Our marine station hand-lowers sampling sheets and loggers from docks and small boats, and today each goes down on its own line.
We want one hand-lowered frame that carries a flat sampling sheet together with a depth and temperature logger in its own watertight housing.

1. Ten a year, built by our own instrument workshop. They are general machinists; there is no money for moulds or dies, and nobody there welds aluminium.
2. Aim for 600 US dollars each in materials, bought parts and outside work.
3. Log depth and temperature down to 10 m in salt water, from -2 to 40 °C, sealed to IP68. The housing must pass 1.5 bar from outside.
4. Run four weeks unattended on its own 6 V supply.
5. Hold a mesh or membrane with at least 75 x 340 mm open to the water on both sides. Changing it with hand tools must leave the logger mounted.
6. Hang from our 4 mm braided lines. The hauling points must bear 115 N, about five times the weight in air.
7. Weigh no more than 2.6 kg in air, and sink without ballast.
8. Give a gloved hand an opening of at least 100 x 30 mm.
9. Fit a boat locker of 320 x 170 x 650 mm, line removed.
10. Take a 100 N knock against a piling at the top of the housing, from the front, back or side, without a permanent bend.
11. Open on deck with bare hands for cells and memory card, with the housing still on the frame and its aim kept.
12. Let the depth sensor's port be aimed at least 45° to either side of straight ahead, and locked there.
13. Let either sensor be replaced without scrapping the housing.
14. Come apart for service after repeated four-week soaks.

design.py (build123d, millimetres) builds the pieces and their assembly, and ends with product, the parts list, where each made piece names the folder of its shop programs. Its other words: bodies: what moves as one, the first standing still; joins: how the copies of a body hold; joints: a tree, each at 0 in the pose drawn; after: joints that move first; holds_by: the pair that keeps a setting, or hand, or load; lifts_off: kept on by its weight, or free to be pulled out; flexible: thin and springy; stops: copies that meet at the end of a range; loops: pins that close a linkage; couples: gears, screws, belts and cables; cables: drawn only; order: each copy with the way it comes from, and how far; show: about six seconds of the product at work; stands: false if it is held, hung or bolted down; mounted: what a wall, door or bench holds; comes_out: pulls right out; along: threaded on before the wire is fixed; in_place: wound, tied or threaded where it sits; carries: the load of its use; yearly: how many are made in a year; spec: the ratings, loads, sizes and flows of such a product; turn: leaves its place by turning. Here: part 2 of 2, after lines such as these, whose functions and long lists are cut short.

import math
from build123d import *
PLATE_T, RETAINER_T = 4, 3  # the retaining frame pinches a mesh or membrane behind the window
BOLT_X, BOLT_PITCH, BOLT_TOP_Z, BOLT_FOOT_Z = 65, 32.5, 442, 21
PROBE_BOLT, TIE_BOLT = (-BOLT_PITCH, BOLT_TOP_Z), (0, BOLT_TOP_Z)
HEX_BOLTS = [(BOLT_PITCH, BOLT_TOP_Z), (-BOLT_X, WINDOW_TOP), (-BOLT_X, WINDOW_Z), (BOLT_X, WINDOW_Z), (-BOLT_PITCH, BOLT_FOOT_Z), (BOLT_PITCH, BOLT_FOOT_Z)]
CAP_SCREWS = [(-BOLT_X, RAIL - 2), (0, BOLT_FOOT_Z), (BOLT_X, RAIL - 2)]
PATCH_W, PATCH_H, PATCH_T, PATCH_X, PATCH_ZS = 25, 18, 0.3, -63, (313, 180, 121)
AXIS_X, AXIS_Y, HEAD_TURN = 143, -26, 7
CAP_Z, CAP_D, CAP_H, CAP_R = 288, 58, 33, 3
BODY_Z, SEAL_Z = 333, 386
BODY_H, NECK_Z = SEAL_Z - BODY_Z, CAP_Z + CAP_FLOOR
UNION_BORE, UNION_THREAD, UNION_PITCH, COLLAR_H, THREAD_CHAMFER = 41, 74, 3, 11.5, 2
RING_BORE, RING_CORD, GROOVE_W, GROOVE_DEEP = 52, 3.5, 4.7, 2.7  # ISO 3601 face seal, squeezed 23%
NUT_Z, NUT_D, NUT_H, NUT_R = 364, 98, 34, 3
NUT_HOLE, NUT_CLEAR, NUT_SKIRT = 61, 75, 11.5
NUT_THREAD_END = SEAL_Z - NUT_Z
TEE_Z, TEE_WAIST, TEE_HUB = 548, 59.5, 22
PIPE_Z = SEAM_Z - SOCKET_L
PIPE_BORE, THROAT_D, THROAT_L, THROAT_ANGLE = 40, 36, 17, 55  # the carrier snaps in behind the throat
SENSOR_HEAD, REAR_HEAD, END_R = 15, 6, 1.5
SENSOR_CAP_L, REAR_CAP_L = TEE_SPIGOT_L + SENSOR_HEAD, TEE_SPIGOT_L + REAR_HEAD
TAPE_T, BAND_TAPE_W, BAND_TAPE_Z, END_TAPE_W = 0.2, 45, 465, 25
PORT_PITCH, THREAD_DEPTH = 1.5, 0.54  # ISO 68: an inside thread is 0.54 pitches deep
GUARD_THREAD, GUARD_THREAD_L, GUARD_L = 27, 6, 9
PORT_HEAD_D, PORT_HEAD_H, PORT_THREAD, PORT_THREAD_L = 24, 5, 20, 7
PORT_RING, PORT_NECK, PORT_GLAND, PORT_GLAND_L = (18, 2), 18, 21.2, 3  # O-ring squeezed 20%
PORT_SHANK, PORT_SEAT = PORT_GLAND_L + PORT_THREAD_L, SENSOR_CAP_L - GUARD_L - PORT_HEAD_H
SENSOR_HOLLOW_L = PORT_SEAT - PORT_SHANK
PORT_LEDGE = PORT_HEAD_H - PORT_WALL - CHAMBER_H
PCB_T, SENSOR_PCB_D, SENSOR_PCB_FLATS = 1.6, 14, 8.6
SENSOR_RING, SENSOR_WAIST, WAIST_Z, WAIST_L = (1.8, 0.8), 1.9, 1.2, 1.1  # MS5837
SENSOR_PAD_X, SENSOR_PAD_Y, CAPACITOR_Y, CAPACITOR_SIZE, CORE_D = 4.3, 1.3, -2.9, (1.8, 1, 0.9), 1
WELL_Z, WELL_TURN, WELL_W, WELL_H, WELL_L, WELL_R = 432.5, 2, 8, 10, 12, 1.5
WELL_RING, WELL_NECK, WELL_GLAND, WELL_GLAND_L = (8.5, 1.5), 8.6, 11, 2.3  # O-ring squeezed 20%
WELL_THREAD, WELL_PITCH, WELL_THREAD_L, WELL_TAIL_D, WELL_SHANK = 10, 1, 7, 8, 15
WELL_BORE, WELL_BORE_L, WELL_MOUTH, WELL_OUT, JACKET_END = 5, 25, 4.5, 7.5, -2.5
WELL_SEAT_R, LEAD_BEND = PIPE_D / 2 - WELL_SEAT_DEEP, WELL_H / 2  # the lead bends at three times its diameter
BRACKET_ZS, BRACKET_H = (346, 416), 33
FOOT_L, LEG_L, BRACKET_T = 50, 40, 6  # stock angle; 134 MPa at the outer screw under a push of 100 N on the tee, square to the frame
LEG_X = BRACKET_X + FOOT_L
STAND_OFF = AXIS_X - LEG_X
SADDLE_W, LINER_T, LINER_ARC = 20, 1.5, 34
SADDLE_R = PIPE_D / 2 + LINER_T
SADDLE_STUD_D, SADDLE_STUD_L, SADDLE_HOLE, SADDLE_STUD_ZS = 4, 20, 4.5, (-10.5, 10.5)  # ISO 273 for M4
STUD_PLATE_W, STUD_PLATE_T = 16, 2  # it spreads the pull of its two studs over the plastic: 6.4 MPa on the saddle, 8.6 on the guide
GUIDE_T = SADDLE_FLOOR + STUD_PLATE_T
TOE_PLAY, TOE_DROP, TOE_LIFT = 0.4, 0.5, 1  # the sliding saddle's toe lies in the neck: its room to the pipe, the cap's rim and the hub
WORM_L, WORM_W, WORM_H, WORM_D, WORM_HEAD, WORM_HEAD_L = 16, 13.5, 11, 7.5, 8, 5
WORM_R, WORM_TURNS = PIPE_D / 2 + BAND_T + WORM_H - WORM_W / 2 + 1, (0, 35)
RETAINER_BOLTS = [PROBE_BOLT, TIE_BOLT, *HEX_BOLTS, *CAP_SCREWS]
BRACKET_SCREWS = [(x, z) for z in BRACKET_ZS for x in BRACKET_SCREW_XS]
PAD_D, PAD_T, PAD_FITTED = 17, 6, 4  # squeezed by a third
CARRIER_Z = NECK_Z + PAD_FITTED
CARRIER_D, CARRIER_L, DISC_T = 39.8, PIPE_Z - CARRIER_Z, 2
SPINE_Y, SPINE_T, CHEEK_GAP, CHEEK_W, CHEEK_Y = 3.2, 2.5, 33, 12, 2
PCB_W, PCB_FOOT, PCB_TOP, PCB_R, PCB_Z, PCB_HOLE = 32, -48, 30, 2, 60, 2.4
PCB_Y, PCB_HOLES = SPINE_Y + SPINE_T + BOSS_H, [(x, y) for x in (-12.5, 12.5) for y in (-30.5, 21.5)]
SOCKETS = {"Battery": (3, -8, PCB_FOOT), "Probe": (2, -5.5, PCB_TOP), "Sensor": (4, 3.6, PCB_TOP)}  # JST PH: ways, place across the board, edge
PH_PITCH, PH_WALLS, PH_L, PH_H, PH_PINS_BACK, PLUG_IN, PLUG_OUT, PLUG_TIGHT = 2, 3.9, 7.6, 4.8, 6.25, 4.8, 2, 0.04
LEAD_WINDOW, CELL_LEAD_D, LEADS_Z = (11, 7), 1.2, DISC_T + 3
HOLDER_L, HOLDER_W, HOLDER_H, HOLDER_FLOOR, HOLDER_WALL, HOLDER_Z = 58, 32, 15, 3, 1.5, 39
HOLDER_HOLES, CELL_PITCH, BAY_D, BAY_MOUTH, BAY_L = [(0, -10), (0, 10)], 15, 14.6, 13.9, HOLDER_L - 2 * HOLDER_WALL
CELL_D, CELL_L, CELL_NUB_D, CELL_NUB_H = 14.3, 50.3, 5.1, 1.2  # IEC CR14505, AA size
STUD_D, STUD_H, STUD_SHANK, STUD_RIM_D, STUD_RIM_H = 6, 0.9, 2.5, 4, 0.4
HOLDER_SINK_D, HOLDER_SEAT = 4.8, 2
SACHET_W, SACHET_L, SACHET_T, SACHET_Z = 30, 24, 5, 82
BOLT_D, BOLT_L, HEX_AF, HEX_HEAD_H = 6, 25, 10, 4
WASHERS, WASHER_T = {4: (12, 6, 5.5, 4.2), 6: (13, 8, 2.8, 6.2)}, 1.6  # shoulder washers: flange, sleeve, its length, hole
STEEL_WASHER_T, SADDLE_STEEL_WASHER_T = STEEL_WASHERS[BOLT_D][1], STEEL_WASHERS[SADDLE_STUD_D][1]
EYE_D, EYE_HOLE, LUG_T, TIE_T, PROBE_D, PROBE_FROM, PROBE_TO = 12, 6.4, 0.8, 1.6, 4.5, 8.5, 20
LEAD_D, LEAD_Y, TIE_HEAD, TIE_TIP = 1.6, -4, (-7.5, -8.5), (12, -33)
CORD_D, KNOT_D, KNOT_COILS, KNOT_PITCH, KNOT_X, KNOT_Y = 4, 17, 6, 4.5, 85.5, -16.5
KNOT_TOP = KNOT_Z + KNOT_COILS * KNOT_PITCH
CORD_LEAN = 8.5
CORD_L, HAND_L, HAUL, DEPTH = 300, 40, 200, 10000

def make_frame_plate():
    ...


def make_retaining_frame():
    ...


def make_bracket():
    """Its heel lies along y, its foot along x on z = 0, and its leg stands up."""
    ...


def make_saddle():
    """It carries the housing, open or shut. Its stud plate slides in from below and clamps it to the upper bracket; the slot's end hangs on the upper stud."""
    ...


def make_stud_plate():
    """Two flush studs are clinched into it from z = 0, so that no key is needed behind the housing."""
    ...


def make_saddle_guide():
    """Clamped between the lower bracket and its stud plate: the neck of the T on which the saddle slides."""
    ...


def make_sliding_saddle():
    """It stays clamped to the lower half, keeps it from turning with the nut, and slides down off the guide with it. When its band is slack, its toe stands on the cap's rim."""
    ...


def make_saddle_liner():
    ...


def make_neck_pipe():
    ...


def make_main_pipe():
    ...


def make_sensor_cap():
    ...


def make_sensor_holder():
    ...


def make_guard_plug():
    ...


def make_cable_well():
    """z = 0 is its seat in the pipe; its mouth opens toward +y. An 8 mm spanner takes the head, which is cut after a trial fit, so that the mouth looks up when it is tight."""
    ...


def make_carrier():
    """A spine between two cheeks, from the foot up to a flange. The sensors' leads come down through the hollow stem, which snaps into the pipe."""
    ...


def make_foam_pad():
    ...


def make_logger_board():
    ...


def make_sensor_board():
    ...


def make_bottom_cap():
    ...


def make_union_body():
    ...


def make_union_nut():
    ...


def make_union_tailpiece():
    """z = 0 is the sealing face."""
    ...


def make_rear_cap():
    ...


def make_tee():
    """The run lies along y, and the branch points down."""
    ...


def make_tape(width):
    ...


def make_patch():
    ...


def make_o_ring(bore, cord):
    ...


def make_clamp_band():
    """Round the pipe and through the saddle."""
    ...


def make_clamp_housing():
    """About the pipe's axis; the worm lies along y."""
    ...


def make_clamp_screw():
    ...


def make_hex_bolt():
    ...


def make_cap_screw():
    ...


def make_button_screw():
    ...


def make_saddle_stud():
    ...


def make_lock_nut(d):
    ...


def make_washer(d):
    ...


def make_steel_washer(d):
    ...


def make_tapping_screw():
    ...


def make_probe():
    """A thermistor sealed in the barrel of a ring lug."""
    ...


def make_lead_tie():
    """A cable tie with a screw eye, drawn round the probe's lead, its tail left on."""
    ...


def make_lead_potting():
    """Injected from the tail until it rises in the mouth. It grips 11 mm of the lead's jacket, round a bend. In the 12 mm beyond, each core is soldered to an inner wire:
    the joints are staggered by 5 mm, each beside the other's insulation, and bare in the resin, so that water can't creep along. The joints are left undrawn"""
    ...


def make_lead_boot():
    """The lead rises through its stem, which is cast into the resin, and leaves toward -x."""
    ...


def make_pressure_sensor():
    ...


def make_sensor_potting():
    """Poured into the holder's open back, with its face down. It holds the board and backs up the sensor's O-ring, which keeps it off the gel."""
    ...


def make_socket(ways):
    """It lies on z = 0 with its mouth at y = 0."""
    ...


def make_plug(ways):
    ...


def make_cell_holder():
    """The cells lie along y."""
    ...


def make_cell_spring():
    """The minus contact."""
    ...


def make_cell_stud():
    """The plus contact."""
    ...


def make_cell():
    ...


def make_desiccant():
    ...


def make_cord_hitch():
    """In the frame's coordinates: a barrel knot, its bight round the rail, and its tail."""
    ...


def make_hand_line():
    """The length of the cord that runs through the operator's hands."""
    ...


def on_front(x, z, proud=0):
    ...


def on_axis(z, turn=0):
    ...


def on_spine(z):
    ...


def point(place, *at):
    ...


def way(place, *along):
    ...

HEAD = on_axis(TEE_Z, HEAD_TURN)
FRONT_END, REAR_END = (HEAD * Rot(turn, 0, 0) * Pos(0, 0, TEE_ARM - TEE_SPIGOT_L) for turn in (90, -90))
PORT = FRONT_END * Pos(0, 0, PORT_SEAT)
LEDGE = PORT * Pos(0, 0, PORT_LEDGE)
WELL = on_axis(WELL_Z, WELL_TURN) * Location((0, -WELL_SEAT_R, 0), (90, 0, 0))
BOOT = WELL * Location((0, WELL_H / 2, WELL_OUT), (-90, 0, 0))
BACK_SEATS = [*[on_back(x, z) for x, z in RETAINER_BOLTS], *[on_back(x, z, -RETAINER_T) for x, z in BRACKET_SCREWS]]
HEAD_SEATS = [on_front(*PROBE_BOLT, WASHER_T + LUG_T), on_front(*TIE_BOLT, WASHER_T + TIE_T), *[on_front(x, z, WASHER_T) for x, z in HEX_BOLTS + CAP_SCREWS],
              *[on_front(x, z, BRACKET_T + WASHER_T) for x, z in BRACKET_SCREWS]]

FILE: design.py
STUD_PLATES = [on_axis(z) * Location((GUIDE_T - STAND_OFF, 0, 0), (0, -90, 0)) for z in BRACKET_ZS]
SADDLE_STUDS = [plate * Pos(rise, 0) for plate in STUD_PLATES for rise in SADDLE_STUD_ZS]
LEG_SEATS = [stud * Pos(0, 0, GUIDE_T + BRACKET_T) for stud in SADDLE_STUDS]
WORM_HOUSINGS = [on_axis(z, turn) for z, turn in zip(BRACKET_ZS, WORM_TURNS)]
WORMS = [place * Location((WORM_R, WORM_L / 2, 0), (-90, 0, 0)) for place in WORM_HOUSINGS]
BOARD, HOLDER = on_axis(CARRIER_Z, 180) * Location((0, -PCB_Y, PCB_Z), (90, 0, 0)), on_spine(HOLDER_Z)
PLUGS = {name: BOARD * Location((x, edge, PCB_T), (0, 0, 0 if edge == PCB_TOP else 180)) for name, (_, x, edge) in SOCKETS.items()}
CELL_BAYS = [HOLDER * Rot(0, 0, turn) * Location((-CELL_PITCH / 2, -BAY_L / 2, HOLDER_FLOOR + BAY_D / 2), (-90, 0, 0)) for turn in (0, 180)]
MINUS_RIMS, PLUS_RIMS = ([bay * Pos(0, 0, z) for bay in CELL_BAYS] for z in (-HOLDER_WALL - STUD_RIM_H, BAY_L + HOLDER_WALL + STUD_RIM_H))
KNOT = Location((KNOT_X, KNOT_Y, KNOT_TOP), (0, -CORD_LEAN, 0))
HAND = KNOT * Pos(0, 0, CORD_L)

if __name__ == "__main__":
    bracket, liner, stud_plate = make_bracket(), make_saddle_liner(), make_stud_plate()
    hex_bolt, cap_screw, button_screw, tapping_screw = make_hex_bolt(), make_cap_screw(), make_button_screw(), make_tapping_screw()
    washer, steel_washer, lock_nut = make_washer(BOLT_D), make_steel_washer(BOLT_D), make_lock_nut(BOLT_D)
    saddle_washer, saddle_steel_washer, saddle_nut, saddle_stud = make_washer(SADDLE_STUD_D), make_steel_washer(SADDLE_STUD_D), make_lock_nut(SADDLE_STUD_D), make_saddle_stud()
    band, worm_housing, worm = make_clamp_band(), make_clamp_housing(), make_clamp_screw()
    patch, end_tape, cell, cell_spring, cell_stud = make_patch(), make_tape(END_TAPE_W), make_cell(), make_cell_spring(), make_cell_stud()
    assembly = Compound(children=[
        on_front(0, 0, -PLATE_T) * make_frame_plate(),  # Frame plate-1
        on_front(0, 0, -PLATE_T - RETAINER_T) * make_retaining_frame(),  # Retaining frame-1
        *[on_front(LEG_X, z) * Rot(0, 0, 180) * bracket for z in BRACKET_ZS],  # Bracket
        *[on_front(x, z) * washer for x, z in RETAINER_BOLTS],  # Washer
        *[on_front(x, z, BRACKET_T) * washer for x, z in BRACKET_SCREWS],  # Washer
        *[seat * washer for seat in BACK_SEATS],  # Washer
        *[seat * steel_washer for seat in HEAD_SEATS],  # Steel washer
        *[seat * Pos(0, 0, WASHER_T) * steel_washer for seat in BACK_SEATS],  # Steel washer
        HEAD_SEATS[0] * Pos(0, 0, STEEL_WASHER_T) * hex_bolt,  # Hex bolt-1
        HEAD_SEATS[1] * Pos(0, 0, STEEL_WASHER_T) * hex_bolt,  # Hex bolt-2
        *[on_front(x, z, WASHER_T + STEEL_WASHER_T) * hex_bolt for x, z in HEX_BOLTS],  # Hex bolt
        *[on_front(x, z, WASHER_T + STEEL_WASHER_T) * cap_screw for x, z in CAP_SCREWS],  # Cap screw
        *[on_front(x, z, BRACKET_T + WASHER_T + STEEL_WASHER_T) * button_screw for x, z in BRACKET_SCREWS],  # Bracket screw
        *[seat * Pos(0, 0, WASHER_T + STEEL_WASHER_T) * lock_nut for seat in BACK_SEATS],  # Lock nut
        on_front(*PROBE_BOLT, WASHER_T) * make_probe(),  # Temperature probe-1
        on_front(*TIE_BOLT, WASHER_T) * make_lead_tie(),  # Lead tie-1
        *[on_front(PATCH_X, z) * patch for z in PATCH_ZS],  # Patch
        STUD_PLATES[0] * Pos(0, 0, STUD_PLATE_T) * make_saddle_guide(),  # Saddle guide-1
        on_axis(BRACKET_ZS[0]) * make_sliding_saddle(),  # Sliding saddle-1
        on_axis(BRACKET_ZS[1]) * make_saddle(),  # Saddle-1
        *[place * stud_plate for place in STUD_PLATES],  # Stud plate
        *[place * saddle_stud for place in SADDLE_STUDS],  # Saddle stud
        *[seat * saddle_washer for seat in LEG_SEATS],  # Saddle washer
        *[seat * Pos(0, 0, WASHER_T) * saddle_steel_washer for seat in LEG_SEATS],  # Saddle steel washer
        *[seat * Pos(0, 0, WASHER_T + SADDLE_STEEL_WASHER_T) * saddle_nut for seat in LEG_SEATS],  # Saddle nut
        *[on_axis(z, 180 - LINER_ARC / 2) * liner for z in BRACKET_ZS],  # Saddle liner
        *[on_axis(z) * band for z in BRACKET_ZS],  # Clamp band
        *[place * worm_housing for place in WORM_HOUSINGS],  # Clamp housing
        *[place * worm for place in WORMS],  # Clamp screw
        Location() * make_cord_hitch(),  # Cord hitch-1
        HAND * make_hand_line(),  # Hand line-1
        on_axis(SEAL_Z) * make_union_tailpiece(),  # Union tailpiece-1
        on_axis(NUT_Z) * make_union_nut(),  # Union nut-1
        on_axis(PIPE_Z, WELL_TURN) * make_main_pipe(),  # Main pipe-1
        WELL * make_cable_well(),  # Cable well-1
        WELL * Pos(0, 0, -WELL_GLAND_L / 2) * make_o_ring(*WELL_RING),  # Well O-ring-1
        WELL * make_lead_potting(),  # Lead potting-1
        BOOT * make_lead_boot(),  # Lead boot-1
        HEAD * make_tee(),  # Tee-1
        FRONT_END * make_sensor_cap(),  # Sensor cap-1
        REAR_END * make_rear_cap(),  # Rear cap-1
        PORT * make_sensor_holder(),  # Sensor holder-1
        PORT * Pos(0, 0, -PORT_GLAND_L / 2) * make_o_ring(*PORT_RING),  # Holder O-ring-1
        LEDGE * Pos(0, 0, -PCB_T) * make_sensor_board(),  # Sensor board-1
        LEDGE * make_pressure_sensor(),  # Pressure sensor-1
        LEDGE * Pos(0, 0, WAIST_Z + WAIST_L / 2) * make_o_ring(*SENSOR_RING),  # Sensor O-ring-1
        PORT * make_sensor_potting(),  # Sensor potting-1
        PORT * Pos(0, 0, PORT_HEAD_H) * make_guard_plug(),  # Guard plug-1
        on_axis(BAND_TAPE_Z) * make_tape(BAND_TAPE_W),  # Pipe tape-1
        *[end * Pos(0, 0, length - END_R - END_TAPE_W) * end_tape for end, length in ((FRONT_END, SENSOR_CAP_L), (REAR_END, REAR_CAP_L))],  # Cap tape
        on_axis(BODY_Z) * make_union_body(),  # Union body-1
        on_axis(SEAL_Z - GROOVE_DEEP / 2) * make_o_ring(RING_BORE, RING_CORD),  # O-ring-1
        on_axis(NECK_Z) * make_neck_pipe(),  # Neck pipe-1
        on_axis(CAP_Z) * make_bottom_cap(),  # Bottom cap-1
        on_axis(CARRIER_Z - PAD_T) * make_foam_pad(),  # Foam pad-1
        on_axis(CARRIER_Z) * make_carrier(),  # Carrier-1
        BOARD * make_logger_board(),  # Logger board-1
        *[BOARD * Pos(x, y, PCB_T) * tapping_screw for x, y in PCB_HOLES],  # Carrier screw
        *[HOLDER * Pos(x, y, HOLDER_SEAT) * tapping_screw for x, y in HOLDER_HOLES],  # Carrier screw
        PLUGS["Battery"] * make_socket(SOCKETS["Battery"][0]),  # Battery socket-1
        PLUGS["Probe"] * make_socket(SOCKETS["Probe"][0]),  # Probe socket-1
        PLUGS["Sensor"] * make_socket(SOCKETS["Sensor"][0]),  # Sensor socket-1
        PLUGS["Battery"] * make_plug(SOCKETS["Battery"][0]),  # Battery plug-1
        PLUGS["Probe"] * make_plug(SOCKETS["Probe"][0]),  # Probe plug-1
        PLUGS["Sensor"] * make_plug(SOCKETS["Sensor"][0]),  # Sensor plug-1
        HOLDER * make_cell_holder(),  # Cell holder-1
        *[bay * cell_spring for bay in CELL_BAYS],  # Cell spring
        *[bay * Pos(0, 0, BAY_L) * cell_stud for bay in CELL_BAYS],  # Cell stud
        *[bay * Pos(0, 0, BAY_L - STUD_H - CELL_L) * cell for bay in CELL_BAYS],  # Cell
        on_spine(SACHET_Z) * make_desiccant(),  # Desiccant-1
    ])


def copies(name, first, last):
    return [f"{name}-{k}" for k in range(first, last + 1)]


def thread(male, d, pitch, start, end):
    return [{"male": male, "d": d, "pitch": pitch, "from": [0, 0, start], "to": [0, 0, end]}]


def run(body, place, *stations):
    """Stations of a cable, each a point and a direction, given in the coordinates of a place."""
    return [[body, point(place, *at), way(place, *Vector(along).normalized())] for at, along in stations]


WHITE = {"material": "PVC", "finish": "white plastic"}
GREEN = {"material": "aluminium 5052-H32", "finish": "#35371f paint"}
STAINLESS = {"material": "stainless steel 316", "finish": "stainless steel"}
UNION = "PVC pressure union 1-1/2 inch, cement sockets, ASTM D2466"
RUBBER = {"material": "rubber EPDM", "finish": "black rubber"}
SADDLE = {"material": "PA12", "finish": "#5a6068 plastic"}
CLAMP = {"bought": "worm-drive hose clamp 59-83 mm, band 12.7 mm, all stainless steel 316", **STAINLESS}
CELL_HOLDER = "battery holder 2 x AA in series, 58 x 32 x 15, leads, 6 V"
CORD = {"bought": "braided polyester cord 4 mm, 15 m, breaks at 3 kN", "material": "polyester cord", "finish": "#b04fb8 fabric"}
EPOXY = {"bought": "marine epoxy potting resin", "material": "epoxy resin", "finish": "black plastic"}
NYLON = {"material": "PA6", "finish": "white plastic"}
LAMINATE = {"material": "epoxy laminate G10", "finish": "#8f9a80 plastic"}
UP, DOWN, LEFT, RIGHT, FRONT, BACK = [0, 0, 1], [0, 0, -1], [-1, 0, 0], [1, 0, 0], [0, -1, 0], [0, 1, 0]
AXIS = [AXIS_X, AXIS_Y, SEAL_Z]
SLIDE = (BRACKET_ZS[1] - BRACKET_ZS[0] - BRACKET_H - NUT_H) / 2
WELL_STOP = 180 - math.degrees(math.asin(SADDLE_W / 2 / SADDLE_R) + math.asin(WELL_W / 2 / SADDLE_R))
TURN = [round(90 - WELL_TURN - WELL_STOP, 1), round(90 - WELL_TURN + WELL_STOP, 1)]
NUT_TURNS, SLACKEN = 4 * 360, 720
DROP = 100  # the lower half is clear of the carrier's foot
PLUG_TOP, PLUG_FOOT, PLUG_Y = PCB_Z + PCB_TOP + PLUG_OUT, PCB_Z + PCB_FOOT - PLUG_OUT, PCB_Y + PCB_T + PH_H / 2
BATTERY_X, PROBE_X, SENSOR_X = (-x for _, x, _ in SOCKETS.values())  # the board faces backward
INSIDE = on_axis(CARRIER_Z)

product = {
    "name": "Ocean sensor deployment frame with underwater logger housing",
    "yearly": 10,
    "pieces": {
        "Frame plate": {"folder": "frame_plate", **GREEN},
        "Retaining frame": {"folder": "retaining_frame", **GREEN},
        "Bracket": {"folder": "bracket", "material": "aluminium 6061-T6", "finish": "clear anodised aluminium"},
        "Saddle": {"folder": "saddle", **SADDLE},
        "Sliding saddle": {"folder": "sliding_saddle", **SADDLE},
        "Saddle guide": {"folder": "saddle_guide", **SADDLE},
        "Stud plate": {"folder": "stud_plate", **STAINLESS},
        "Saddle liner": {"folder": "saddle_liner", **RUBBER},
        "Neck pipe": {"folder": "neck_pipe", **WHITE},
        "Main pipe": {"folder": "main_pipe", **WHITE, "threads": [{"male": False, "d": WELL_THREAD, "pitch": WELL_PITCH,
                                                                  "from": [0, WELL_GLAND_L - WELL_SEAT_R, WELL_Z - PIPE_Z], "to": [0, -PIPE_BORE / 2, WELL_Z - PIPE_Z]}]},
        "Sensor cap": {"folder": "sensor_cap", **WHITE, "threads": thread(False, GUARD_THREAD, PORT_PITCH, SENSOR_CAP_L, SENSOR_CAP_L - GUARD_THREAD_L)
                       + thread(False, PORT_THREAD, PORT_PITCH, PORT_SEAT - PORT_GLAND_L, SENSOR_HOLLOW_L)},
        "Sensor holder": {"folder": "sensor_holder", **WHITE, "threads": thread(True, PORT_THREAD, PORT_PITCH, -PORT_SHANK, -PORT_GLAND_L)},
        "Guard plug": {"folder": "guard_plug", **WHITE, "threads": thread(True, GUARD_THREAD, PORT_PITCH, GUARD_L - GUARD_THREAD_L, GUARD_L)},
        "Cable well": {"folder": "cable_well", **WHITE, "threads": thread(True, WELL_THREAD, WELL_PITCH, -WELL_GLAND_L - WELL_THREAD_L, -WELL_GLAND_L)},
        "Carrier": {"folder": "carrier", "material": "PA12", "finish": "light grey plastic"},
        "Foam pad": {"folder": "foam_pad", "material": "foam", "finish": "dark grey foam"},
        "Logger board": {"folder": "logger_board", "material": "FR4", "finish": "green plastic"},
        "Sensor board": {"folder": "sensor_board", "material": "FR4", "finish": "green plastic"},
        "Union body": {"bought": f"{UNION}: threaded end", **WHITE, "threads": thread(True, UNION_THREAD, UNION_PITCH, BODY_H, BODY_H - COLLAR_H)},
        "Union nut": {"bought": f"{UNION}: nut", **WHITE, "threads": thread(False, UNION_THREAD, UNION_PITCH, NUT_SKIRT, NUT_THREAD_END)},
        "Union tailpiece": {"bought": f"{UNION}: flanged end", **WHITE},
        "Bottom cap": {"bought": "PVC pressure cap 1-1/2 inch, cement socket, ASTM D2466", **WHITE},
        "Rear cap": {"bought": "PVC pressure plug 1-1/2 inch, cement spigot, ASTM D2466", **WHITE},
        "Tee": {"bought": "PVC pressure tee 1-1/2 inch, three cement sockets, ASTM D2467", **WHITE},
        "O-ring": {"bought": "ORING 52x3.5", **RUBBER},
        "Holder O-ring": {"bought": "ORING 18x2", **RUBBER},
        "Well O-ring": {"bought": "ORING 8.5x1.5", **RUBBER},
        "Sensor O-ring": {"bought": "ORING 1.8x0.8", **RUBBER},
        "Clamp band": {**CLAMP, "flexible": True},
        "Clamp housing": {**CLAMP, "finish": "blackened steel", "grams": 6},
        "Clamp screw": {**CLAMP, "finish": "blackened steel", "grams": 6},
        "Hex bolt": {"bought": "ISO4017 M6x25", **STAINLESS},
        "Cap screw": {"bought": "ISO4762 M6x25", **STAINLESS},
        "Bracket screw": {"bought": "ISO7380 M6x25", **STAINLESS},
        "Lock nut": {"bought": "ISO7040 M6", **STAINLESS},
        "Saddle stud": {"bought": "STUD M4x20", **STAINLESS},  # of the hardened kind that clinches into stainless sheet
        "Saddle nut": {"bought": "ISO10511 M4", **STAINLESS},
        "Washer": {"bought": "insulating shoulder washer M6, G10, sleeve 8 x 2.8, flange 13 x 1.6", **LAMINATE},
        "Saddle washer": {"bought": "insulating shoulder washer M4, G10, sleeve 6 x 5.5, flange 12 x 1.6", **LAMINATE},
        "Steel washer": {"bought": "ISO7089 M6", **STAINLESS},
        "Saddle steel washer": {"bought": "large washer ISO7093 M4, 12 x 1, A4", **STAINLESS},
        "Carrier screw": {"bought": "TAPPING 2.2x6.5", **STAINLESS},
        "Temperature probe": {"bought": "sealed NTC thermistor probe 10k, M6 ring lug, two-core lead", **STAINLESS},
        "Lead tie": {"bought": "cable tie with M6 screw eye, black UV-stabilised nylon", "material": "PA6", "finish": "black plastic"},
        "Lead boot": {"bought": "right-angle strain relief boot for a 1.6 mm lead", "material": "rubber CR", "finish": "black rubber"},
        "Lead potting": EPOXY,
        "Sensor potting": EPOXY,
        "Pressure sensor": {"bought": "pressure sensor MS5837-07BA, 7 bar, I2C, 1.5 to 3.6 V", **STAINLESS, "grams": 0.1},  # a steel ring full of gel on a ceramic base
        "Battery socket": {"bought": "board socket JST S3B-PH-K, 3 ways, 2 A", **NYLON},
        "Probe socket": {"bought": "board socket JST S2B-PH-K, 2 ways, 2 A", **NYLON},
        "Sensor socket": {"bought": "board socket JST S4B-PH-K, 4 ways, 2 A", **NYLON},
        "Battery plug": {"bought": "keyed plug JST PHR-3, 2 A", **NYLON},
        "Probe plug": {"bought": "keyed plug JST PHR-2, 2 A", **NYLON},  # it passes the tapped hole of the cable well
        "Sensor plug": {"bought": "keyed plug JST PHR-4, 2 A", **NYLON},
        "Cell holder": {"bought": CELL_HOLDER, "material": "ABS", "finish": "black plastic", "grams": 7},
        "Cell spring": {"bought": CELL_HOLDER, "material": "spring steel", "finish": "nickel", "grams": 0.3, "flexible": True},
        "Cell stud": {"bought": CELL_HOLDER, "material": "brass C260", "finish": "nickel"},
        "Cell": {"bought": "primary cell CR14505, AA size, 3 V, 1.5 Ah", "finish": "black plastic", "grams": 17},  # lithium manganese dioxide
        "Desiccant": {"bought": "indicating silica gel sachet, 2 g", "material": "paper", "finish": "#e8c890 plastic", "grams": 2},
        "Pipe tape": {"bought": "yellow vinyl tape, 45 mm wide", "material": "PVC", "finish": "#e0a400 plastic", "flexible": True},
        "Cap tape": {"bought": "yellow vinyl tape, 25 mm wide", "material": "PVC", "finish": "#e0a400 plastic", "flexible": True},
        "Patch": {"bought": "pale pink cloth tape, 18 mm wide", "material": "fabric", "finish": "#f0dcd8 fabric"},
        "Cord hitch": CORD,
        "Hand line": CORD,  # hitch, hand line and the first cable are one length of cord
    },
    "bodies": {
        "hands": ["Hand line-1"],
        "frame": ["Frame plate-1", "Retaining frame-1", *copies("Bracket", 1, 2), *copies("Washer", 1, 30), *copies("Steel washer", 1, 30), *copies("Hex bolt", 1, 8), *copies("Cap screw", 1, 3),
                  *copies("Bracket screw", 1, 4), *copies("Lock nut", 1, 15), "Temperature probe-1", "Lead tie-1", *copies("Patch", 1, 3), "Saddle-1", "Saddle guide-1",
                  *copies("Stud plate", 1, 2), *copies("Saddle stud", 1, 4), *copies("Saddle washer", 1, 4), *copies("Saddle steel washer", 1, 4), *copies("Saddle nut", 1, 4),
                  "Saddle liner-2", "Clamp band-2", "Clamp housing-2", "Cord hitch-1"],
        "upper worm": ["Clamp screw-2"],
        "upper half": ["Union tailpiece-1", "Main pipe-1", "Cable well-1", "Well O-ring-1", "Lead potting-1", "Lead boot-1", "Tee-1", "Sensor cap-1", "Rear cap-1",
                       "Sensor holder-1", "Holder O-ring-1", "Sensor board-1", "Pressure sensor-1", "Sensor O-ring-1", "Sensor potting-1", "Guard plug-1", "Pipe tape-1", *copies("Cap tape", 1, 2),
                       "Carrier-1", "Foam pad-1", "Logger board-1", *copies("Carrier screw", 1, 6), *[f"{name} {part}-1" for name in SOCKETS for part in ("socket", "plug")],
                       "Cell holder-1", *copies("Cell spring", 1, 2), *copies("Cell stud", 1, 2), *copies("Cell", 1, 2), "Desiccant-1"],
        "nut": ["Union nut-1"],
        "lower half": ["Union body-1", "O-ring-1", "Neck pipe-1", "Bottom cap-1"],
        "lower mount": ["Sliding saddle-1", "Saddle liner-1", "Clamp band-1", "Clamp housing-1"],
        "lower worm": ["Clamp screw-1"],
    },
    "joins": [
        # solvent cement
        ["Main pipe-1", "Union tailpiece-1", "glue"], ["Tee-1", "Main pipe-1", "glue"], ["Sensor cap-1", "Tee-1", "glue"], ["Rear cap-1", "Tee-1", "glue"],
        ["Neck pipe-1", "Union body-1", "glue"], ["Bottom cap-1", "Neck pipe-1", "glue"],
        # epoxy
        ["Sensor potting-1", "Sensor holder-1", "glue"], ["Sensor board-1", "Sensor potting-1", "glue"], ["Lead potting-1", "Cable well-1", "glue"], ["Lead boot-1", "Lead potting-1", "glue"],
        # adhesive backs; the tapes lap onto the tee, and the desiccant is taped on anew for each deployment
        ["Pipe tape-1", "Main pipe-1", "glue"], ["Cap tape-1", "Sensor cap-1", "glue"], ["Cap tape-2", "Rear cap-1", "glue"],
        *[[patch, "Frame plate-1", "glue"] for patch in copies("Patch", 1, 3)],
        ["Foam pad-1", "Carrier-1", "glue"], ["Desiccant-1", "Carrier-1", "glue"],
        ["Saddle liner-1", "Sliding saddle-1", "glue"], ["Saddle liner-2", "Saddle-1", "glue"],
        ["Clamp band-1", "Sliding saddle-1", "clamp"], ["Clamp band-2", "Saddle-1", "clamp"],
        *[[stud, "Stud plate-1", "press"] for stud in copies("Saddle stud", 1, 2)], *[[stud, "Stud plate-2", "press"] for stud in copies("Saddle stud", 3, 4)],
        ["Carrier-1", "Main pipe-1", "snap"],
        ["Pressure sensor-1", "Sensor board-1", "solder"],
        *[[f"{name} socket-1", "Logger board-1", "solder"] for name in SOCKETS],
        *[[f"{name} plug-1", f"{name} socket-1", "press"] for name in SOCKETS],  # held by contacts and detent bumps, and pulled by hand
        *[[cell, "Cell holder-1", "snap"] for cell in copies("Cell", 1, 2)],
        ["Cord hitch-1", "Frame plate-1", "tie"],
    ],
    "joints": [
        {"name": "lowering", "type": "cord", "on": "hands", "moves": "frame", "at": point(HAND, 0, 0, 0), "axis": DOWN, "range": [-HAUL, DEPTH], "holds_by": "hand"},
        {"name": "lower clamp", "type": "hinge", "on": "lower mount", "moves": "lower worm", "at": point(WORMS[0], 0, 0, 0), "axis": way(WORMS[0], 0, 0, 1), "holds_by": ["Clamp screw-1", "Clamp housing-1"]},
        {"name": "upper clamp", "type": "hinge", "on": "frame", "moves": "upper worm", "at": point(WORMS[1], 0, 0, 0), "axis": way(WORMS[1], 0, 0, 1), "holds_by": ["Clamp screw-2", "Clamp housing-2"]},
        # The bands are slackened only to aim the head, with the union shut
        {"name": "housing", "type": "turn-slide", "on": "frame", "moves": "upper half", "at": AXIS, "axis": UP, "range": {"slide": [-SLIDE, SLIDE], "turn": TURN},
         "after": {"lower clamp": SLACKEN, "upper clamp": SLACKEN}, "holds_by": ["Clamp band-2", "Union tailpiece-1"]},
        # The lower half turns in its slack band with the rest of the housing. The guide keeps the saddle from turning, and its toe keeps it from falling
        {"name": "lower band", "type": "turn-slide", "on": "lower half", "moves": "lower mount", "at": AXIS, "axis": UP, "range": {"slide": [-TOE_DROP, TOE_LIFT]},
         "after": {"lower clamp": SLACKEN}, "holds_by": ["Clamp band-1", "Union body-1"]},
        # The thread holds the nut down on the tailpiece's flange; only when it is unscrewed does it rest there and lift off
        {"name": "union nut", "type": "hinge", "on": "upper half", "moves": "nut", "at": AXIS, "axis": UP, "range": [0, NUT_TURNS], "lifts_off": True, "holds_by": ["Union nut-1", "Union body-1"]},
        # Both bands stay tight. The nut drives the first 10.5 mm; then the thread lets go, and a hand draws the lower half straight down off the logger, with its band and saddle
        {"name": "opening", "type": "slide", "on": "upper half", "moves": "lower half", "at": AXIS, "axis": DOWN, "range": [0, DROP], "comes_out": True},
    ],
    "loops": [{"between": ["frame", "lower mount"], "type": "slot", "at": [LEG_X + GUIDE_T / 2, AXIS_Y, BRACKET_ZS[0]], "axis": RIGHT, "along": UP}],
    "couples": [{"follows": "opening", "drive": "union nut", "ratio": UNION_PITCH / 360, "between": ["Union body-1", "Union nut-1"]}],
    "stops": [
        {"joint": "housing.slide", "at": -SLIDE, "between": ["Union nut-1", "Bracket-1"]},
        {"joint": "housing.slide", "at": SLIDE, "between": ["Union nut-1", "Bracket-2"]},
        *[{"joint": "housing.turn", "at": end, "between": ["Cable well-1", "Saddle-1"]} for end in TURN],
        {"joint": "lower band.slide", "at": -TOE_DROP, "between": ["Sliding saddle-1", "Bottom cap-1"]},
        {"joint": "lower band.slide", "at": TOE_LIFT, "between": ["Sliding saddle-1", "Union body-1"]},
        {"joint": "opening", "at": 0, "between": ["Union body-1", "Union tailpiece-1"]},
    ],

    # Cell rail: two 3 V lithium cells, 6.6 V new and 4.2 V at the cut-out, 150 mA at most, through the battery plug (the switch), a 0.5 A fuse and a transistor that blocks reversed cells.
    # Main rail: 3.3 V, 250 mA, from a regulator that holds it down to 3.9 V. Card rail: 3.3 V, 100 mA, switched on only to write. Clock rail: a CR1220 on the board, 3 V, 3 microamps.
    # Pressure sensor: four cores (supply, ground, I2C) to the sensor socket, 1.3 mA. Temperature probe: two cores to the probe socket and ADC0, 0.2 mA.
    # No wire crosses the union, and none moves when it is opened. The sensors' wires have 60 mm of slack, to plug them in before the carrier is snapped home.
    "cables": [
        {"d": CORD_D, "finish": CORD["finish"], "through": [*run("hands", HAND, ((0, 0, 0), DOWN)), *run("frame", KNOT, ((0, 0, 0), DOWN))]},
        {"d": LEAD_D, "finish": "black rubber", "through": [
            *run("frame", Location(), ((PROBE_BOLT[0] + PROBE_TO, LEAD_Y, BOLT_TOP_Z), RIGHT), ((TIE_HEAD[0], LEAD_Y, BOLT_TOP_Z + TIE_HEAD[1] + 2.5), DOWN),
                 ((TIE_HEAD[0], LEAD_Y, BOLT_TOP_Z + TIE_HEAD[1] - 2.5), DOWN), ((-1, -5, 414), (0.2, 0, -1)), ((4, -4, 380), (0.15, 0, -1)), ((11, -4, 332), (0.15, 0, -1)),
                 ((19, -4, 323), RIGHT), ((28, -4, 332), (0.45, 0, 1)), ((43, -7, 366), (0.5, -0.1, 1)), ((60, -14, 398), (0.7, -0.3, 1)), ((77, -26, 421), (0.8, -0.6, 1)), ((98, -40, 437), (1, -0.8, 0.4))),
            *run("upper half", BOOT, ((-20, 3, LEAD_BEND), (1, -0.4, 0)), ((-LEAD_BEND, 0, LEAD_BEND), RIGHT), ((0, 0, 0), DOWN)),
            *run("upper half", WELL, ((0, 0, WELL_OUT - LEAD_BEND), DOWN), ((0, 0, JACKET_END), DOWN))]},
        *[{"d": CORE_D, "finish": "black rubber", "through": [
            *run("upper half", WELL, ((lane / 2, 0, JACKET_END), DOWN), ((lane, 0, -WELL_SHANK), DOWN)),
            *run("upper half", INSIDE, ((3 + lane, -7, CARRIER_L + 44), UP), ((PROBE_X + lane, -5, CARRIER_L + 60), UP), ((PROBE_X + lane, 3, CARRIER_L + 68), BACK),
                 ((PROBE_X + lane, 11, CARRIER_L + 60), DOWN), ((PROBE_X + lane, PLUG_Y, CARRIER_L), DOWN), ((PROBE_X + lane, PLUG_Y, PLUG_TOP), DOWN))]}
          for lane in (-PH_PITCH / 2, PH_PITCH / 2)],
        *[{"d": CORE_D, "finish": colour, "through": [
            *run("upper half", PORT, ((side_x * SENSOR_PAD_X, side_y * SENSOR_PAD_Y, PORT_LEDGE - PCB_T), DOWN), ((lane, 0, -PORT_SHANK), DOWN)),
            *run("upper half", HEAD * Pos(lane, 0, 0), ((0, -35, 0), BACK), ((0, 5, 12), BACK), ((0, 22, 12), BACK), ((0, 34, 0), DOWN), ((0, 22, -12), FRONT), ((-3, 10, -26), DOWN)),
            *run("upper half", INSIDE, ((SENSOR_X - pin * PH_PITCH, PLUG_Y, CARRIER_L + 30), DOWN), ((SENSOR_X - pin * PH_PITCH, PLUG_Y, PLUG_TOP), DOWN))]}
          for colour, side_x, side_y, lane, pin in (("black rubber", -1, 1, -1.5, -1.5), ("red rubber", -1, -1, -0.5, 1.5), ("green rubber", 1, -1, 0.5, -0.5), ("white rubber", 1, 1, 1.5, 0.5))],
        # Cells in series: pin 3 (ground), black lead, the first cell's spring; its stud, the link, the second cell's spring; its stud, red lead, pin 1 (plus)
        *[{"d": CELL_LEAD_D, "finish": colour, "through": [
            ["upper half", point(rim, 0, 0, 0), DOWN],
            *run("upper half", INSIDE, *bends, ((pin, SPINE_Y, LEADS_Z), BACK), ((pin, PLUG_Y - 5, LEADS_Z), BACK), ((pin, PLUG_Y, PLUG_FOOT), UP))]}
          for colour, rim, bends, pin in (("red rubber", PLUS_RIMS[1], [], BATTERY_X + PH_PITCH),
                                          ("black rubber", MINUS_RIMS[0], [((-3, -6, LEADS_Z), (1, 0.3, 0))], BATTERY_X - PH_PITCH))],
        {"d": CELL_LEAD_D, "finish": "black rubber", "through": [
            ["upper half", point(PLUS_RIMS[0], 0, 0, 0), UP], ["upper half", point(PLUS_RIMS[0], CELL_PITCH / 2, 0, CELL_PITCH / 2), RIGHT], ["upper half", point(MINUS_RIMS[1], 0, 0, 0), DOWN]]},
    ],
    "order": [
        {"group": "lower half", "steps": [
            {"put": ["Union body-1"]},
            {"put": ["Neck pipe-1"], "from": DOWN, "travel": 35},
            {"put": ["Bottom cap-1"], "from": DOWN, "travel": 35},
            {"put": ["O-ring-1"], "from": UP, "travel": 10},
            {"group": "sliding saddle", "steps": [{"put": ["Sliding saddle-1"]}, {"put": ["Saddle liner-1"], "from": UP, "travel": 40}]},
            {"put": ["@sliding saddle"], "from": LEFT, "travel": 20},
            # Each clamp is one unit: its tail is threaded through the saddle and wound back into its worm
            {"put": ["Clamp band-1"], "in_place": "opened"},
            {"put": ["Clamp housing-1", "Clamp screw-1"], "from": way(WORM_HOUSINGS[0], *RIGHT), "travel": 30}]},
        {"group": "sensor board", "steps": [
            {"put": ["Sensor board-1"]},
            {"put": ["Pressure sensor-1"], "from": way(PORT, *UP), "travel": 10},
            {"put": ["Sensor O-ring-1"], "in_place": "opened"}]},  # stretched over the sensor's lip
        {"group": "sensor", "steps": [
            {"put": ["Sensor holder-1"]},
            {"put": ["@sensor board"], "from": way(PORT, *DOWN), "travel": 20},
            {"put": ["Sensor potting-1"], "in_place": "poured"},
            {"put": ["Holder O-ring-1"], "from": way(PORT, *DOWN), "travel": 15}]},
        {"group": "penetrator", "steps": [
            {"put": ["Cable well-1"]},
            {"put": ["Lead potting-1"], "in_place": "poured"},
            {"put": ["Lead boot-1"], "from": UP, "travel": 15},  # along the lead, onto the wet resin
            {"put": ["Well O-ring-1"], "from": way(WELL, *DOWN), "travel": 20}]},
        {"group": "board", "steps": [{"put": ["Logger board-1"]}, {"put": [f"{name} socket-1" for name in SOCKETS], "from": BACK, "travel": 10}]},
        {"group": "logger", "steps": [
            {"put": ["Carrier-1"]},
            {"put": ["Foam pad-1"], "from": DOWN, "travel": 10},
            {"put": ["@board"], "from": BACK, "travel": 30},
            {"put": copies("Carrier screw", 1, 4), "from": BACK, "travel": 35},
            {"put": ["Cell holder-1", *copies("Cell spring", 1, 2), *copies("Cell stud", 1, 2)], "from": FRONT, "travel": 35},
            {"put": copies("Carrier screw", 5, 6), "from": FRONT, "travel": 35},
            {"put": [*copies("Cell", 1, 2), "Desiccant-1"], "from": FRONT, "travel": 35},
            {"put": ["Battery plug-1"], "path": [[0, 0, -5.5], [0, 25, 0]]},
            # These two hang on the sensors' wires, and come down through the stem just before the carrier goes in
            {"put": ["Probe plug-1", "Sensor plug-1"], "path": [[0, 0, 5.5], [0, 25, 0]]}]},
        {"group": "upper half", "steps": [
            {"put": ["Union tailpiece-1"]},
            {"put": ["Union nut-1"], "from": UP, "travel": 70},
            {"put": ["Main pipe-1"], "from": UP, "travel": 35},
            {"put": ["Tee-1"], "from": UP, "travel": 40},
            {"put": ["Sensor cap-1"], "from": way(FRONT_END, *UP), "travel": 40},
            {"put": ["Rear cap-1"], "from": way(REAR_END, *UP), "travel": 40},
            {"put": ["Pipe tape-1", *copies("Cap tape", 1, 2)], "in_place": "wound"},
            # Sensor and penetrator are screwed in, and out again to replace them, while their plugs hang free
            {"put": ["@sensor"], "from": way(PORT, *UP), "travel": 30},
            {"put": ["Guard plug-1"], "from": way(PORT, *UP), "travel": 15},
            {"put": ["@penetrator"], "from": way(WELL, *UP), "travel": 40},
            {"put": ["@logger"], "from": DOWN, "travel": 60}]},
        {"put": ["Frame plate-1"]},
        {"put": [*copies("Washer", 1, 11), *copies("Bracket", 1, 2), *copies("Patch", 1, 3)], "from": FRONT, "travel": 20},
        {"put": copies("Washer", 12, 15), "from": FRONT, "travel": 45},
        {"put": copies("Steel washer", 3, 15), "from": FRONT, "travel": 45},
        {"put": copies("Bracket screw", 1, 4), "from": FRONT, "travel": 60},
        {"put": copies("Washer", 27, 30), "from": BACK, "travel": 25},
        {"put": copies("Steel washer", 27, 30), "from": BACK, "travel": 25},
        {"put": copies("Lock nut", 12, 15), "from": BACK, "travel": 25},  # 5 N m
        {"put": ["Retaining frame-1"], "from": BACK, "travel": 20},
        {"put": [*copies("Hex bolt", 3, 8), *copies("Cap screw", 1, 3)], "from": FRONT, "travel": 60},
        {"put": copies("Washer", 16, 26), "from": BACK, "travel": 25},
        {"put": copies("Steel washer", 18, 26), "from": BACK, "travel": 25},
        {"put": copies("Lock nut", 3, 11), "from": BACK, "travel": 25},  # 5 N m
        {"group": "guide", "steps": [
            {"put": ["Stud plate-1"]},
            {"put": copies("Saddle stud", 1, 2), "from": RIGHT, "travel": 25},
            {"put": ["Saddle guide-1"], "from": LEFT, "travel": 25}]},
        {"group": "saddle", "steps": [
            {"put": ["Stud plate-2"]},
            {"put": copies("Saddle stud", 3, 4), "from": RIGHT, "travel": 25},
            {"put": ["Saddle-1"], "from": UP, "travel": 40}]},
        {"put": ["@guide"], "from": RIGHT, "travel": 25},
        {"put": ["@saddle"], "from": RIGHT, "travel": 25},
        {"put": copies("Saddle washer", 1, 4), "path": [[-16, 0, 0], [0, -20, 0]]},
        {"put": copies("Saddle steel washer", 1, 4), "path": [[-12, 0, 0], [0, -20, 0]]},
        {"put": copies("Saddle nut", 1, 4), "path": [[-12, 0, 0], [0, -20, 0]]},  # 1 N m
        {"put": ["Saddle liner-2"], "from": RIGHT, "travel": 20},
        {"put": ["@upper half"], "from": RIGHT, "travel": 60},
        {"put": ["Clamp band-2"], "in_place": "opened"},
        {"put": ["Clamp housing-2", "Clamp screw-2"], "from": way(WORM_HOUSINGS[1], *RIGHT), "travel": 30},
        {"put": ["@lower half"], "from": DOWN, "travel": DROP},
        # The probe comes with the housing, on its potted lead.
        {"put": ["Temperature probe-1", "Lead tie-1"], "from": FRONT, "travel": 20},
        {"put": copies("Steel washer", 1, 2), "from": FRONT, "travel": 20},
        {"put": copies("Hex bolt", 1, 2), "from": FRONT, "travel": 60},
        {"put": copies("Steel washer", 16, 17), "from": BACK, "travel": 25},
        {"put": copies("Lock nut", 1, 2), "from": BACK, "travel": 25},  # 5 N m on the probe, 1.4 on the tie
        {"put": ["Cord hitch-1", "Hand line-1"], "in_place": "tied"},
    ],
    "show": [
        {"move": {"union nut": NUT_TURNS}, "seconds": 0.9},
        {"move": {"union nut": 0}, "seconds": 0.9},
        {"move": {"lower clamp": SLACKEN, "upper clamp": SLACKEN}, "seconds": 0.5},
        {"move": {"housing.turn": -50}, "seconds": 0.7},
        {"move": {"lower clamp": 0, "upper clamp": 0}, "seconds": 0.5},
        {"move": {"lowering": -HAUL}, "seconds": 0.8},
        {"move": {"lowering": HAUL}, "seconds": 1.3},
        {"move": {"lowering": 0}, "seconds": 0.8},
    ],
    "carries": [{"on": ["Frame plate-1"], "newtons": 115}],  # five times its weight in air, on the cord
    "stands": False,
    "mounted": ["Hand line-1"],  # the line is held by hand while the frame is lowered, and then made fast to a cleat
    "spec": {
        "grams": 2200,
        "depth_m": 10, "volts": 6, "ip": 68, "use": "outdoor, wet, salt water", "celsius": [-2, 40],
        "loads": [{"joint": "union nut", "newton_metres": 10}, {"joint": "lower clamp", "newton_metres": 3}, {"joint": "upper clamp", "newton_metres": 3},
                  *[{"on": "Tee-1", "newtons": 100, "way": push, "at": [AXIS_X, AXIS_Y, TEE_Z]} for push in (FRONT, BACK, RIGHT)],  # a knock on a piling
                  {"in": "Main pipe-1", "bar": 1.5}],  # the test pressure acts from outside
    },
}
